Subject: Pom-pom maker for our craft kits

Hello,

We sell wool craft kits to schools and hobby shops. Our customers still wind pom-poms on card rings, passing every turn through a hole, and many give up. We want a reusable pom-pom maker: a hand tool that holds the yarn while it is wound, cut and tied. We expect to need 200,000 a year.

Yarn should go on straight from a 50 g ball, about 80 mm across. The finished pom-pom should measure at least 55 mm after trimming. Household scissors need to be led along the cut. Our 0.5 mm waxed thread must then pass round the whole bundle in one go and pull tight, so nothing thicker than 3 mm may stand inside the knot. The pom-pom has to come out whole.

Users are ten and over. Pulling anything apart should take no more than 20 N, and opening anything with a fingertip no more than 8 N. The empty tool must not flop about in the hand, and it must not spring open during cutting. A 10 N finger push on a moving part at the end of its travel must not break it. Some people lean on the tool on a table, so allow 30 N on its middle. Please keep it to two separate pieces at most in use, because children lose things.

Closed, it goes into a kit pocket of 100 x 80 x 35 mm. Kits are posted, so it may weigh 30 g at most. It will be put away damp and must not leave rust or colour on white wool. It should last for 500 pom-poms.

We are aiming at EUR 0.70 a tool, tooling included and packing excluded.

Regards,
Purchasing, craft kits

## Design

## What winding, cutting and tying ask for

The yarn needs a ring that opens for winding and closes for cutting. The tie needs a gap all round the ring, with almost nothing crossing it. The loads are those of fingers:

- 10 N on a moving part at its stop. At the end of a long arm this becomes a large force at the hinge.
- 20 N to pull the tool apart.
- 30 N pressing on the middle.

I also apply the 10 N sideways to anything slender that is exposed when the tool is apart.

## Getting an 80 mm ball round a ring

| Choice | Option | Result |
|---|---|---|
| Ring | Closed ring, hole large enough for the ball | 80 mm hole plus two 18 mm ring widths is 116 mm; the pocket is 80 mm wide |
| | Loose half rings clipped together | Four pieces in use; two are allowed |
| | **Half rings that swing out from a frame** | The ball passes freely round an open arch |
| Hinges of one half | Both at the same end | Two 7.5 mm barrels side by side need over 15 mm of bar width, and the free ends have nothing to close on |
| | **One at each end** | A 12.5 mm bar is enough, and each free end closes on the other arm's barrel |
| Link between halves | 3 mm ABS spigot, the thickest allowed | 10 N at 12.5 mm gives 47 MPa, above ABS's yield of about 40 MPa |
| | **2.5 mm steel pin** | 81 MPa, against at least 205 MPa for 304 |
| Hinge pivots | Separate rivets | Four more parts per tool, 800,000 a year |
| | **Posts moulded on the frame** | Nothing added |

The tool therefore has two halves joined by one pin. Each half is a body with two arms. The arms of the two halves lie back to back and make two winding pairs.

## Sizing the ring from one strand

A strand runs from the tie, over the inner rim, across the channel and over the outer rim to the cut. That is 5.5 + 18 + 7 mm, or about 30 mm, so the shortest turns give a ball some 60 mm across before trimming. The ring is 70 mm outside and 34 mm inside.

Each arm is a channel with a 1.9 mm floor and 1.3 mm rims. End walls 10.5 mm high keep the yarn on it and pass 1.4 mm over the body's lip. The body's 44 mm disc covers the 34 mm opening, all but four 1.3 mm slots, so the strands cannot bulge out sideways.

The arm backs are drawn 1 mm apart for the tie. From radius 28 mm outwards each back falls away by 2 mm. This makes a groove 7 mm deep and about 5 mm wide at the rim, which leads the scissors.

## One thin pin through the knot

Only the pin crosses the middle plane, and 3 mm of it is bare between the bosses. One end is moulded into the pin body, where a groove keys it. The shoulder of that groove is π/4 × (2.5² − 2.1²) = 1.4 mm², so a 20 N pull puts 14 MPa on the ABS.

The other end slides into a slit boss. A bead on each of its two jaws is spread 0.17 mm by the plain pin. As the tip reaches the socket floor, the beads drop into a shallow groove and keep 0.07 mm of spread. The side of the groove that they climb on the way out rises at only 7 degrees. At 14 degrees, like the other side, a tight pair would take an estimated 22 N to pull apart, 2 N too much. With an assumed friction of 0.25, or 14 degrees, the gentler side brings this down to 22 × tan 21° / tan 28° = 16 N, though the halves click less firmly. The floor sets the distance between the halves. It also takes the 30 N press, at 23 MPa on the pin's 1.3 mm flat end.

## Hinges that snap on and drag

The hinges stand 39 mm from the centre, just outside the rim. Each post is slit into two springs with a hook on each. Pushing the barrel on squeezes each hook in by about 0.5 mm, and it then springs out over a step in the bore.

The post runs with 0.2 mm of play on diameter. Each hook stays sprung by 0.17 mm against its recess, and this drag is meant to hold an arm where it is left. Windows in the plate let straight cores form the undersides of the hooks, so the mould needs no slides.

## Shutting and stopping the arms

A separate catch and spring for each arm would work against the cost aim, so the half ring is itself the spring. As an arm closes, the tip of its free wall rides round the end of a raised lip on the bar, and the ring gives by about 1.3 mm. The tip settles behind a 35 degree face with about 0.35 mm of spring left. The tab beyond it rests on the other arm's barrel and ends in a finger lip.

Opening stops at 171 degrees, before the arm reaches the other arm's tab, so opening one pair does not unlatch the other unless an arm is forced on past its stop, with an estimated 6 N. A heel on the barrel's foot meets the square end of the raised lip. A 10 N push at about 80 mm gives 800 N mm. At the heel's 4.8 mm radius that is 167 N on nearly 6 mm², or about 29 MPa. This is close to PP's yield and leaves no reserve. The hinge's ABS post takes about as much force, and its bending still has to be worked out. The heel has to grow, and with it the barrel and the bar's width.

## Materials and processes at 200,000 a year

| Piece | Per tool | Material | Process | What it asks of the shape |
|---|---|---|---|---|
| Pin body | 1 | ABS, white | Injection moulded round the pin | Thin ribs, draft, a core pocket that sets the pin's height |
| Socket body | 1 | ABS, white | Injection moulded | The same ribs and draft; windows under the hooks; jaws that spring off the core |
| Upper arm | 2 | PP, pink | Injection moulded | Drawn along the hinge axis; rounded edges where yarn runs |
| Lower arm | 2 | PP, pink | Injection moulded, mirrored | As the upper arm |
| Pin | 1 | Stainless steel 304 | Cut from wire, ends rounded in a die, grooves rolled, tumbled, passivated | One stock diameter, shallow grooves |

ABS gives stiff bodies and posts. PP suits the arms, which flex at every closing, and unlike plastics run quietly at the hinge. The colour is in the resin, so there is no paint to rub off. Stainless wire is the only bought material apart from resin.

A 1.8 mm plate with a lip and a central spine keeps the weight down. The spine is deepest in the middle, where the bar bends most when the halves are pulled apart by its ends.

## Putting it together

1. Mould the pin body round the pin.
2. Snap two lower arms on the pin body and two upper arms on the socket body.
3. Push the halves together, arm backs facing, until they click.
4. Latch the arms, pass a thread round the gap as a test, and bag the tool.

## Check against the brief

| Target | Verdict |
|---|---|
| Wound straight from the ball | Met: the arch is open and clear of the body |
| 55 mm after trimming | To be tested; strands give about 60 mm untrimmed |
| Scissors led | Met: 7 mm deep groove |
| 0.5 mm thread in one pass | Missed at the free ends. The gap is 1 mm as drawn, but hinge play and a tight winding can close it there, and the thread must be worked through. The winding tips the free ends before they are shut, so the latch must also draw each one down toward its own body and hold it there; its shape has to be worked out and tried on a tight winding, and it may cost extra mould cores and add drag at opening |
| At most 3 mm inside the knot | Met: 2.5 mm |
| Pom-pom comes out whole | To be tested; the arms swing clear and only the pin has to be drawn out of the knot |
| At most 20 N to pull apart | To be tested; estimated 11 N nominal, up to 16 N at the tight end of the tolerance |
| At most 8 N to open | Missed at the tight end: estimated 5 to 7 N nominal, up to 10 N; to be tested. The raised lip's crest must spring the ring less, for 4 N nominal at most, as the tolerance still adds 3 N (4 + 3 = 7 N at the tight end, which leaves 1 N for the drag of the held free ends); but the tolerance can take off as much as it adds, and a loose arm would then hold with only 4 − 3 = 1 N during cutting. A softer ring or a closer fit has to be worked out together with the crest; an arm forced past its stop also unlatches the other pair sooner |
| Does not flop about | To be tested; the drag falls as the ABS hooks relax, and whether enough is left to carry an arm's weight has to be worked out |
| Stays shut during cutting | To be tested |
| 10 N at the end of travel | To be tested; no reserve at the open stop, some permanent set is likely, and the push can unlatch the other pair. A larger heel and an earlier stop must be drawn first |
| 30 N on the middle | Met: 23 MPa at the pin's end, against about 40 MPa for ABS |
| Two pieces in use | Met: two halves, with the pin moulded in and the arms snapped on |
| Pocket 100 x 80 x 35 mm | Met: 88 x 70 x 30 mm |
| 30 g | Met: 25 g |
| No rust or colour on wool | To be tested damp; stainless pin, colour in the resin |
| 500 pom-poms | To be tested |
| EUR 0.70 | Not costed; served by moulded-in springs, hinges and catches, and by moulds without slides. Moulds, pieces and assembly have to be priced at 200,000 a year before release |

I accept these trade-offs:

- A spacer between the arms would hold the tie gap open, but it would also block the thread.
- The corners at the root of each post's slit are strained hard once, when the arm is snapped on. How hard isn't worked out yet, and this stays open until it is.
- The window cores are long and shut off at only 2 degrees, because the posts need their length to spring.
- The thick neck beside each barrel may show a sink mark.

Still to be drawn into the model that follows, and all holding up its release:

- Free ends: until the thread goes round a tight winding in one pass.
- Lip crest: until tight samples open within 8 N with the free ends held down, and loose ones stay shut during cutting.
- Open stop: until 10 N at the arm's end neither harms heel or post nor unlatches the other pair.

The pin groove is drawn, but it too holds up release until tight samples pull apart within 20 N.

design.py (build123d, millimetres) builds the pieces and their assembly, and ends with product, the parts list, where each made piece names the folder of its shop programs. Its other words: bodies: what moves as one, the first standing still; joins: how the copies of a body hold; joints: a tree, each at 0 in the pose drawn; holds_by: the pair that keeps a setting, or hand, or load; stops: copies that meet at the end of a range; order: each copy with the way it comes from, and how far; show: about six seconds of the product at work; comes_out: pulls right out; carries: the load of its use; yearly: how many are made in a year; spec: the ratings, loads, sizes and flows of such a product.

FILE: design.py
"""Pom-pom maker: two bodies plugged together on a pin, each with two swing-out arms."""
from math import copysign, cos, radians, sin, tan

from build123d import *


THICKNESS, TIE_GAP = 30, 1  # over both bodies, and between the arms' backs
PIVOT = 39  # centre to each hinge
DRAFT, RIB_DRAFT, SHUT_DRAFT = 1, 0.5, 2
LEAN, RIB_LEAN = tan(radians(DRAFT)), tan(radians(RIB_DRAFT))
BACK = (THICKNESS - TIE_GAP) / 2  # a body's outer face to the backs of its arms

# Pin: one end is moulded into a body, the other slides between the jaws of the second body and clicks home
PIN_D, PIN_L, PIN_BARE, PIN_END_R = 2.5, 22, 3, 0.6  # stock wire
KEY_D, KEY_Z, KEY_L = 2.1, 2, 1.1  # rolled groove that keys it in the moulding
CLICK_D, CLICK_L, CLICK_RAMP = 2.3, 0.8, 0.4  # rolled groove in which the jaws rest
CLICK_EXIT = 0.8  # length of the groove's gentler side, toward the tip, which the jaws climb on the way out
PIN_Z = (THICKNESS - PIN_L) / 2

# Body: outer face on z = 0, bar along x
BAR_L, BAR_W, BAR_R, DISC_D = 84.5, 12.5, 5.5, 44
PLATE, EDGE_R, LIP_W, LIP_H, ROOT_R = 1.8, 0.6, 1.3, 2.6, 0.45
LIP_BEVEL = 0.8, 1  # wide and high: lifts an end wall that comes in askew
SLOT_X, SLOT_W, GROOVE_DEPTH = 11.6, 1.3, 0.45
WING_TIP_X, WING_CUT, WING_TIP_R = 18.8, 15, 1  # the wing's ends are cut off at this angle
PAD_X, CROSS_RIB_X, RIB_W = 37, 33.2, 1
SEAT_D, SEAT_H, PAD_H = 6.3, 2.9, 2.2  # the seat under each barrel, and the pad round it
SPINE_H, SPINE_END_H = 7, 4.2  # in the middle and at the barrels
DIMPLE_X, DIMPLE_R, DIMPLE_DEPTH, CENTRE_D = 6.4, 5, 0.3, 1.3
CENTRE_DEPTH = 2.5  # the centre hole cores out the boss's foot
BOSS_D, BOSS_H, BOSS_DRAFT = 7.6, (THICKNESS - PIN_BARE) / 2, 6
GUSSET_R, GUSSET_W, GUSSET_H = 6.4, 1.3, 12
SOCKET_D, MOUTH_D, SLIT_W = PIN_D + 0.1, 3, 1.35
GRIP, JAW_Z, JAW_LAND, JAW_RAMP = 0.17, 12.5, 0.5, 0.9  # the pin spreads each jaw by GRIP, less the groove's depth once it is home
CLICK_Z = THICKNESS - JAW_Z - PIN_Z  # along the pin
POST_D, POST_H, POST_HOLE_D, SLIT_Z = 5.2, 14.3, 1.8, 4.4  # root, height and the slit's floor
WINDOW_D, ISLAND_D, WINDOW_W = 7.2, 4.7, 3.3
HOOK_Z, HOOK_W, TIP_D = 12.8, 2.3, 4.7
PLAY, DRAG = 0.2, 0.17  # the post runs free in the barrel, and each hook is sprung by DRAG against the recess

# Arm: back on z = 0, ring about the origin, barrel at +x
RING_R, CREASE_R, ARCH_R = 35, 28, 17
FLOOR, WALL, RISE = 1.9, 1.3, 2
RIM_H, ARCH_H, RIM_R, BACK_R = 6.5, 5, 0.4, 0.8
PARTING = 2.6  # the widest line of rim, tab and barrel
END_W, END_H, END_R, TOP_R = 1.4, 10.5, 4, 0.35  # the walls pass 1.4 over the body's lip
END_BEVEL, TAB_BEVEL_Y = (0.75, 1), 3.4  # lead-ins on the edges that meet the bar first, in place of a rounding
BEAD = 0.4  # the end walls' rounded edges stand proud of the arch
HINGE_WALL = (16, 3.3), (34, 2.5)  # centre lines of the end walls
FREE_WALL = (-16, 3.4), (-32.8, 2.3)
BARREL_D, BARREL_L, RECESS_D = 7.5, BACK - SEAT_H, 5.9
RECESS_L, HOOK_D = BACK - HOOK_Z + PLAY, RECESS_D + 2 * DRAG
NECK = (27, 2.7), (35, -0.9), (38.5, -0.9), (37.6, 1.7), (34.6, 3.5)
NECK_WEB = (33.9, 2.5), (37, 2), (37, 2.9), (35.8, 2.9), (33.7, 5.8)  # ties the neck into rim and barrel
NECK_H = BACK - SPINE_END_H - 0.5  # the neck clears the spine
TAB_W = 1.6
TAB_Z, TAB_H, TAB_CUSP, TAB_TIP, TAB_WAIST = 0.7, 7.7, (-42.3, 2.4), (-44, 7.2), (-40, 4.9)
CRADLE_R = 5.5
TAB_ROOT = (-30.5, 2.6), (-37.5, 5), (-35, 1.5), (-30.5, 1.9)  # blends the cradle into the free wall
MARK_R, MARK_DEPTH = 29.3, 0.1
MARKS = {12: 5.4, 54: 5.4, 97: 4, 126: 5.4, 168: 5.4}  # ejector marks, angle: diameter

# Latch: the half ring springs as the free wall's tip rides round the end of the bar's raised lip, and stays sprung behind it
TOOTH = (-33.3, 3.1)  # the wall's tip, where it turns out toward the tab
UNDERCUT, PRELOAD = 1.3, 0.35  # how far the ring is sprung at the crest and when shut
HOLD_ANGLE, LEAD_ANGLE = 35, 33  # the cross rib's outer end rises with the lip and carries these ramps, so that the arm seats without play
CATCH_H = BACK - TAB_H - 0.3  # the raised lip stands just under the tab

# Opening stop: a heel on the barrel's foot passes under the other arm's tab and meets the raised lip before the arm can touch that tab
SWING, HEEL_R, HEEL_ARC, HEEL_Z = 171, 5.7, 80, TAB_H + 0.6
STEM_D = BARREL_D + 0.06  # the barrel under the heel's shoulder, with its draft
CLEAR_R = 3.9  # lip and spine stand this far from the hinge; the lip thickens to a square end there

HEADING, TWIST = -68, 9.5
OPEN = {"Lower arm-1": 17, "Lower arm-2": 19, "Upper arm-1": 22.5, "Upper arm-2": 26}
MATE = dict(zip(OPEN, ("Lower arm-2", "Lower arm-1", "Upper arm-2", "Upper arm-1")))
BODY = dict(zip(OPEN, 2 * ["Pin body-1"] + 2 * ["Socket body-1"]))
JOINT = dict(zip(OPEN, ("lower right", "lower left", "upper right", "upper left")))

ON_PLANE = (Align.CENTER, Align.CENTER, Align.MIN)


def strip(start, end, width):
    """A round-ended strip between two points of the open sketch."""
    SlotCenterPoint((Vector(start) + Vector(end)) / 2, end, width)


def drafted(face, height, angle):
    """A level face raised by this height (sunk, if negative), its sides leaning in."""
    with BuildPart() as part:
        extrude(face, height, dir=(0, 0, 1))
        draft(part.faces().group_by(Axis.Z)[1], Plane.XY.offset(face.center().Z), copysign(angle, height))
    return part.part


def post_r(z):
    """Radius of a hinge post at this height of its body."""
    return POST_D / 2 - z * RIB_LEAN


def post():
    """Hinge post, slit into two springs with a hook on each."""
    with BuildPart() as part:
        with BuildSketch(Plane.XY.offset(HOOK_Z)):
            SlotOverall(HOOK_D, POST_D - PLAY, rotation=90)  # rounder than the bore, so that the corners stay clear
            Rectangle(HOOK_W, WINDOW_D, mode=Mode.INTERSECT)
        extrude(amount=POST_H - HOOK_Z)
        Cone(POST_D / 2, post_r(POST_H), POST_H, align=ON_PLANE)
        with BuildSketch(Plane.XZ):  # land and lead-in
            Polygon((0, 0), (WINDOW_D / 2, 0), (WINDOW_D / 2, HOOK_Z), (TIP_D / 2, POST_H), (0, POST_H), align=None)
        revolve(mode=Mode.INTERSECT)
        add(slit(SLIT_Z, POST_H).rotate(Axis.Z, 90), mode=Mode.SUBTRACT)
    return part.part


def slit(root, top):
    """A round-bottomed slit along y."""
    with BuildPart() as part:
        with BuildSketch(Plane.XZ) as section:
            with Locations((0, root)):
                Trapezoid(SLIT_W, top - root, 90 + DRAFT, align=(Align.CENTER, Align.MIN))
            fillet(section.vertices().group_by(Axis.Y)[0], ROOT_R)
        extrude(amount=BOSS_D, both=True)
    return part.part


def windows():
    """The two curved windows beside a post, up to the undersides of its hooks."""
    with BuildPart() as part:
        with BuildSketch():
            Circle(WINDOW_D / 2)
            Rectangle(WINDOW_W, BAR_W, mode=Mode.INTERSECT)
        extrude(amount=HOOK_Z)
        draft(part.faces().filter_by(Axis.Z, reverse=True), Plane.XY, SHUT_DRAFT)
        Cone(ISLAND_D / 2, ISLAND_D / 2 + HOOK_Z * RIB_LEAN, HOOK_Z, align=ON_PLANE, mode=Mode.SUBTRACT)
    return part.part


def catch():
    """Corners of the raised lip: a holding face that presses on the closed arm's tooth, a crest, a lead-in and the stop face."""
    r, hold, side = END_W / 2 - END_H * RIB_LEAN, radians(HOLD_ANGLE), BAR_W / 2
    touch, face = Vector(TOOTH) + (PRELOAD - r * cos(hold), r * sin(hold)), Vector(sin(hold), cos(hold))
    foot, crest = touch - face * r, touch + face * (TOOTH[0] - r + UNDERCUT - touch.X) / face.X
    back = foot.X - ROOT_R
    return (foot, crest, crest + (-BAR_R * tan(radians(LEAD_ANGLE)), BAR_R), Vector(-PIVOT, side), Vector(-PIVOT, CLEAR_R),
            Vector(back, side - LIP_W), Vector(back, foot.Y))


def raised_end():
    """The lip where the arm closes at -x: it starts as the catch, and ends as the opening stop."""
    with BuildPart() as part:
        with BuildSketch():
            RectangleRounded(BAR_L, BAR_W, BAR_R)
        extrude(amount=CATCH_H, taper=DRAFT)
        top = part.faces().sort_by(Axis.Z)[-1]
        chamfer(top.edges(), *LIP_BEVEL, reference=top)
        with BuildSketch(Plane.XY.offset(LIP_H - LIP_BEVEL[1]), mode=Mode.PRIVATE) as plan:
            Polygon(*catch(), align=None)
        add(drafted(plan.sketch.face(), CATCH_H, RIB_DRAFT), mode=Mode.INTERSECT)
    return part.part


def body():
    """All that the two bodies share."""
    wing = BAR_W / 2 + SLOT_W
    with BuildSketch() as outline:
        with Locations((0, wing)):
            Trapezoid(2 * WING_TIP_X, DISC_D / 2, 90 - WING_CUT, align=(Align.CENTER, Align.MIN))
        Circle(DISC_D / 2, mode=Mode.INTERSECT)
        fillet(outline.vertices(), WING_TIP_R)
        mirror(about=Plane.XZ)
        RectangleRounded(BAR_L, BAR_W, BAR_R)
    with BuildPart() as part:
        for face in outline.faces():  # bar and wings
            with BuildPart() as plate:
                add(drafted(face, LIP_H, DRAFT))
                fillet(plate.edges().group_by(Axis.Z)[0], EDGE_R)
                top = plate.faces().sort_by(Axis.Z)[-1]
                chamfer(top.edges(), *LIP_BEVEL, reference=top)
        # a web joins the wings to the bar, and leaves a groove from slot to slot
        with BuildSketch(Plane.XY.offset(GROOVE_DEPTH)) as web:
            Rectangle(2 * SLOT_X, 2 * (wing + LIP_W))
        extrude(amount=LIP_H - GROOVE_DEPTH, taper=DRAFT)
        # hollow inner face with a lip all round
        with BuildPart(mode=Mode.SUBTRACT) as hollow:
            with BuildSketch(Plane.XY.offset(PLATE)):
                offset(outline.sketch + web.sketch_local, -LIP_W, kind=Kind.INTERSECTION)
            extrude(amount=SEAT_H)
            draft(hollow.faces().group_by(Axis.Z)[1], Plane.XY.offset(PLATE), -DRAFT)
            fillet(hollow.edges().group_by(Axis.Z)[0], ROOT_R)
        # cross ribs, end pads with a seat for each barrel, and the raised ends
        with BuildSketch(Plane.XY.offset(PLATE)), GridLocations(2 * CROSS_RIB_X, 0, 2, 1):
            Rectangle(RIB_W, BAR_W - 2 * LIP_W + ROOT_R)
        extrude(amount=LIP_H - PLATE, taper=DRAFT)
        with BuildSketch(Plane.XY.offset(PLATE)):
            Rectangle(BAR_L, BAR_W)
            Rectangle(2 * PAD_X, BAR_W, mode=Mode.SUBTRACT)
            RectangleRounded(BAR_L - LIP_W, BAR_W - LIP_W, BAR_R - LIP_W / 2, mode=Mode.INTERSECT)
        extrude(amount=PAD_H - PLATE)
        with BuildSketch(Plane.XY.offset(LIP_H - LIP_BEVEL[1])), GridLocations(2 * PIVOT, 0, 2, 1):
            Circle(SEAT_D / 2)
        extrude(amount=SEAT_H - LIP_H + LIP_BEVEL[1], taper=DRAFT)
        with PolarLocations(0, 2):
            add(raised_end())
        # spine, deepest where the bar bends most
        with BuildPart() as spine:
            with BuildSketch(Plane.XZ):
                x, z = PIVOT - CLEAR_R, SPINE_END_H
                Polygon((-x, PLATE), (x, PLATE), (x - z * LEAN, z), (0, SPINE_H), (z * LEAN - x, z), align=None)
                Polygon((-PIVOT, PLATE), (PIVOT, PLATE), (PIVOT, LIP_H), (-PIVOT, LIP_H), align=None)  # runs on under the barrels into the seats
            extrude(amount=RIB_W / 2, both=True)
            draft(spine.faces().filter_by(Axis.Y), Plane.XY.offset(PLATE), RIB_DRAFT)
        # centre boss with two gussets
        with BuildSketch(Plane.XY.offset(PLATE)):
            Circle(BOSS_D / 2)
        extrude(amount=BOSS_H - PLATE, taper=BOSS_DRAFT)
        with BuildSketch(Plane.XY.offset(PLATE)):
            Rectangle(2 * GUSSET_R, GUSSET_W)
        with BuildSketch(Plane.XY.offset(GUSSET_H)):
            Rectangle(2 * PIN_D, RIB_W)
        loft()
        # hinge posts, cored out, and their windows
        with GridLocations(2 * PIVOT, 0, 2, 1):
            add(post())
            add(windows(), mode=Mode.SUBTRACT)
        with BuildSketch(Plane.XY.offset(POST_H).reverse()), GridLocations(2 * PIVOT, 0, 2, 1):
            Circle(POST_HOLE_D / 2)
        extrude(amount=POST_H - PLATE, taper=RIB_DRAFT, mode=Mode.SUBTRACT)
        # outer face: three dimples and the centre hole
        with Locations((0, 0, DIMPLE_DEPTH - DIMPLE_R)), GridLocations(DIMPLE_X, 0, 3, 1):
            Sphere(DIMPLE_R, rotation=(90, 0, 0), mode=Mode.SUBTRACT)
        Cylinder(CENTRE_D / 2, CENTRE_DEPTH, align=ON_PLANE, mode=Mode.SUBTRACT)
    return part.part


def make_pin_body():
    with BuildPart() as part:
        add(body())
        with Locations((0, 0, PIN_Z)):  # moulded round the pin
            add(make_pin(), mode=Mode.SUBTRACT)
    return part.part


def make_socket_body():
    with BuildPart() as part:
        add(body().mirror(Plane.XZ))  # the raised ends change sides
        # the pin bottoms in a slit socket; a bead in each jaw, oval so that the slit's edges stay clear, rides on it
        free, tight, low = SOCKET_D / 2, PIN_D / 2 - GRIP, JAW_Z - JAW_LAND / 2
        for z, x, y in ((PIN_Z, free, free), (low - JAW_RAMP, free, free), (low, tight, PIN_D / 2), (low + JAW_LAND, tight, PIN_D / 2),
                        (BOSS_H, MOUTH_D / 2, MOUTH_D / 2)):
            with BuildSketch(Plane.XY.offset(z)):
                Ellipse(y, x, rotation=90)
        loft(ruled=True, mode=Mode.SUBTRACT)
        add(slit(PIN_Z, BOSS_H), mode=Mode.SUBTRACT)
    return part.part


def back_z(r):
    """Height of the arm's conical back, which makes the groove for the scissors."""
    return RISE * (r - CREASE_R) / (RING_R - CREASE_R)


def end_walls():
    """The tall walls that keep the yarn on the channel."""
    with BuildPart() as part:
        with BuildSketch(mode=Mode.PRIVATE) as plan:
            strip(*HINGE_WALL, END_W)
            strip(*FREE_WALL, END_W)
            strip(FREE_WALL[1], TOOTH, END_W)
        for face in plan.faces():
            add(drafted(face, END_H, RIB_DRAFT))
        with BuildSketch(Plane.XZ) as side:
            r = ARCH_R - BEAD
            Polygon((r, 0), (CREASE_R, 0), (RING_R, RISE), (PIVOT, RISE), (PIVOT, END_H), (r + END_H * LEAN, END_H), align=None)
            fillet(side.vertices().sort_by(Axis.X)[1], END_R)
        revolve(revolution_arc=180, mode=Mode.INTERSECT)
        fillet(part.edges().group_by(Axis.Z)[-1].filter_by(GeomType.LINE), TOP_R)
        inner, knee = (Vector(point) for point in FREE_WALL)
        with BuildSketch(Plane(inner + (0, -END_W / 2, END_H), x_dir=(0, 0, 1), z_dir=inner - knee)):  # lead-in
            Polygon((0, 0), (-END_BEVEL[1], 0), (0, -END_BEVEL[0]), align=None)
        extrude(amount=-RING_R, mode=Mode.SUBTRACT)
        with BuildPart():  # the hinge wall thickens into the barrel's neck
            for plan, height in (NECK, NECK_H), (NECK_WEB, RIM_H - 2 * RIM_R):
                with BuildSketch():
                    Polygon(*plan, align=None)
                extrude(amount=height, taper=RIB_DRAFT)
            revolve(side.sketch.rotate(Axis.Z, -90), revolution_arc=180, mode=Mode.INTERSECT)
    return part.part


def tab():
    """Cradle that stops on the other arm's barrel, with a finger lip."""
    with BuildSketch(Plane.XY.offset(PARTING)) as plan:
        x, centre = FREE_WALL[1][0], (-PIVOT, BARREL_D / 2 - CRADLE_R)
        with Locations(centre):
            Circle(CRADLE_R + TAB_W)
        Polygon((x, TAB_CUSP[1]), (x, TAB_TIP[1]), TAB_TIP, TAB_CUSP, align=None, mode=Mode.INTERSECT)
        Polygon(TAB_CUSP, (-PIVOT, TAB_CUSP[1]), TAB_WAIST, TAB_TIP, align=None)
        Polygon(*TAB_ROOT, align=None)
        with Locations(centre):
            Circle(CRADLE_R, mode=Mode.SUBTRACT)
        fillet(plan.vertices().sort_by(Axis.X)[:2], RIM_R)
    with BuildPart() as part:
        for z in TAB_H, TAB_Z:
            add(drafted(plan.sketch.face(), z - PARTING, DRAFT))
        with BuildSketch(Plane.YZ):  # lead-in
            Polygon((TAB_BEVEL_Y, TAB_H), (0, TAB_H), (0, TAB_H - TAB_BEVEL_Y), align=None)
        extrude(amount=-PIVOT, mode=Mode.SUBTRACT)
    return part.part


def heel_plan():
    """The heel's shoulder: a sector from its stop face round into the neck."""
    with BuildSketch(Location((PIVOT, 0, HEEL_Z), SWING - 90)) as plan:
        Circle(HEEL_R)
        Polygon((0, 0), (BAR_W, 0), Vector(BAR_W, 0).rotate(Axis.Z, HEEL_ARC), align=None, mode=Mode.INTERSECT)
    return plan.sketch.face()


def heel():
    """Opening stop; under its shoulder, barrel and web are drafted toward the back."""
    with BuildPart() as part:
        with BuildSketch(Plane.XY.offset(HEEL_Z), mode=Mode.PRIVATE) as stem:
            Polygon(*NECK_WEB, align=None)
            with Locations((PIVOT, 0)):
                Circle(STEM_D / 2)
        add(drafted(stem.sketch.face(), PARTING - HEEL_Z, RIB_DRAFT))
        extrude(heel_plan(), HEEL_Z, dir=(0, 0, -1), mode=Mode.INTERSECT)
        add(drafted(heel_plan(), BARREL_L - HEEL_Z, RIB_DRAFT))
    return part.part


def make_upper_arm():
    with BuildPart() as part:
        # half-ring channel, ending in the end walls
        with BuildSketch(Plane.XZ) as section:
            lean, foot = RIM_H * LEAN, RING_R - WALL
            Polygon((ARCH_R, 0), (CREASE_R, 0), (RING_R, RISE), (RING_R - lean, RIM_H), (foot + lean, RIM_H), (foot, FLOOR + back_z(foot)),
                    (CREASE_R, FLOOR), (ARCH_R + WALL, FLOOR), (ARCH_R + WALL - ARCH_H * LEAN, ARCH_H), (ARCH_R + ARCH_H * LEAN, ARCH_H), align=None)
            corners = [v for v in section.vertices().sort_by(Axis.X) if abs(v.X - CREASE_R) > 0.01]
            fillet(corners[1:-1], RIM_R)
            corners = section.vertices().sort_by(Axis.X)
            fillet([corners[0], corners[-1]], BACK_R)
        revolve(revolution_arc=180)
        with BuildSketch():
            Polygon((-PIVOT, -1), (PIVOT, -1), (PIVOT, HINGE_WALL[1][1]), *HINGE_WALL[::-1], *FREE_WALL, (-PIVOT, FREE_WALL[1][1]), align=None)
        extrude(amount=END_H, mode=Mode.SUBTRACT)
        # ejector marks
        with BuildPart(mode=Mode.SUBTRACT):
            with BuildSketch(Plane.XZ):
                z = FLOOR - MARK_DEPTH
                Polygon((ARCH_R, z), (CREASE_R, z), (RING_R, z + RISE), (CREASE_R, RIM_H), align=None)
            revolve(revolution_arc=180)
            with BuildSketch():
                for angle, d in MARKS.items():
                    with PolarLocations(MARK_R, 1, angle):
                        Circle(d / 2)
            extrude(amount=RIM_H, mode=Mode.INTERSECT)
        add(end_walls())
        add(tab())
        # barrel, with the heel on its foot
        foot, hub = BARREL_L, Axis((PIVOT, 0, 0), (0, 0, 1))
        with BuildSketch(Plane.XZ.shift_origin(hub.position)) as barrel:
            r = BARREL_D / 2
            Polygon((0, 0), (r - PARTING * RIB_LEAN, 0), (r, PARTING), (r - (foot - PARTING) * RIB_LEAN, foot), (0, foot), align=None)
            fillet(barrel.vertices().group_by(Axis.Y)[0].sort_by(Axis.X)[-1], RIM_R)
        revolve(axis=hub)
        add(heel())
        with Locations(hub.position):  # bore, with a recess for the hooks
            Cone(post_r(BACK) + PLAY / 2, post_r(SEAT_H) + PLAY / 2, foot, align=ON_PLANE, mode=Mode.SUBTRACT)
            Cylinder(RECESS_D / 2, RECESS_L, align=ON_PLANE, mode=Mode.SUBTRACT)
    return part.part


def make_lower_arm():
    return mirror(make_upper_arm(), Plane.XZ)


def make_pin():
    with BuildPart() as part:
        with BuildSketch(Plane.XZ) as section:
            r = PIN_D / 2
            Rectangle(r, PIN_L, align=Align.MIN)
            fillet(section.vertices().group_by(Axis.X)[-1], PIN_END_R)
            with Locations((KEY_D / 2, KEY_Z)):
                Rectangle(r, KEY_L, align=Align.MIN, mode=Mode.SUBTRACT)
            floor, rim = CLICK_L / 2, CLICK_L / 2 + CLICK_RAMP
            with Locations((0, CLICK_Z)):
                Polygon((r, -rim), (r, floor + CLICK_EXIT), (CLICK_D / 2, floor), (CLICK_D / 2, -floor), align=None, mode=Mode.SUBTRACT)
        revolve()
    return part.part


def hinge(arm):
    """Where an arm's hinge meets the middle plane."""
    turn = HEADING + TWIST * arm.startswith("Upper") + 180 * arm.endswith("2")
    return Rot(Z=turn) * Pos(PIVOT, 0, THICKNESS / 2)

def place(arm):
    return hinge(arm) * Rot(Z=-OPEN[arm]) * Rot(X=180 * arm.startswith("Lower")) * Pos(-PIVOT, 0, TIE_GAP / 2)


def swung(angle, pairs):
    """Joint values that set these winding pairs so far from closed."""
    return {JOINT[arm]: angle - OPEN[arm] for arm in OPEN if arm[-1] in pairs}


if __name__ == "__main__":
    lower_arm, upper_arm = make_lower_arm(), make_upper_arm()
    assembly = Compound(children=[
        Location((0, 0, 0), HEADING) * make_pin_body(),  # Pin body-1
        Location((0, 0, PIN_Z)) * make_pin(),  # Pin-1
        place("Lower arm-1") * lower_arm,  # Lower arm-1
        place("Lower arm-2") * lower_arm,  # Lower arm-2
        Location((0, 0, THICKNESS), HEADING + TWIST) * Rot(X=180) * make_socket_body(),  # Socket body-1
        place("Upper arm-1") * upper_arm,  # Upper arm-1
        place("Upper arm-2") * upper_arm,  # Upper arm-2
    ])

product = {
    "name": "Pom-pom maker",
    "yearly": 200000,
    "pieces": {
        "Pin body": {"folder": "pin_body", "material": "ABS", "finish": "#e4e4f2 plastic"},
        "Socket body": {"folder": "socket_body", "material": "ABS", "finish": "#e4e4f2 plastic"},
        "Lower arm": {"folder": "lower_arm", "material": "PP", "finish": "#ea4a6e plastic"},
        "Upper arm": {"folder": "upper_arm", "material": "PP", "finish": "#ea4a6e plastic"},
        "Pin": {"folder": "pin", "material": "stainless steel 304", "finish": "stainless steel"},
    },
    "bodies": {"lower half": ["Pin body-1", "Pin-1"], "upper half": ["Socket body-1"], **{JOINT[arm]: [arm] for arm in OPEN}},
    "joins": [["Pin body-1", "Pin-1", "overmould"], *[[arm, BODY[arm], "snap"] for arm in OPEN]],
    "joints": [
        {"name": "halves", "type": "turn-slide", "on": "lower half", "moves": "upper half", "at": [0, 0, THICKNESS / 2], "axis": [0, 0, 1],
         "range": [0, PIN_L], "comes_out": True, "holds_by": ["Pin-1", "Socket body-1"]},  # the jaws grip over 8 mm and click into the groove
        *[{"name": JOINT[arm], "type": "hinge", "on": arm[:5].lower() + " half", "moves": JOINT[arm], "at": hinge(arm).position, "axis": [0, 0, -1],
           "range": [-angle, SWING - angle], "holds_by": [BODY[arm], arm]} for arm, angle in OPEN.items()],
    ],
    # closed, the tab lies on the other arm's barrel; wide open, the heel meets the raised lip
    "stops": [{"joint": JOINT[arm], "at": end - angle, "between": [arm, other[arm]]} for arm, angle in OPEN.items() for end, other in ((0, MATE), (SWING, BODY))],
    "order": [
        {"put": ["Pin-1"]},
        {"put": ["Pin body-1"], "from": [0, 0, -1], "travel": 15},  # it is moulded round the pin, not pushed on
        {"put": ["Lower arm-1", "Lower arm-2"], "from": [0, 0, 1], "travel": 25},
        {"group": "upper half", "steps": [{"put": ["Socket body-1"]}, {"put": ["Upper arm-1", "Upper arm-2"], "from": [0, 0, -1], "travel": 15}]},
        {"put": ["@upper half"], "from": [0, 0, 1], "travel": 15},
    ],
    "show": [
        {"move": {"halves.turn": -TWIST, **swung(120, "12")}, "seconds": 1.5},
        {"move": swung(0, "1"), "seconds": 1},
        {"move": swung(0, "2"), "seconds": 1},  # latched: cut and tie
        {"move": swung(90, "12"), "seconds": 1},
        {"move": {"halves.slide": PIN_L}, "seconds": 1},  # free the pom-pom
        {"move": {"halves.slide": 0}, "seconds": 0.8},
    ],
    "carries": [{"on": ["Socket body-1"], "newtons": 30}],  # pressing the halves together
    "spec": {"size": [None, None, THICKNESS], "grams": 25},
}
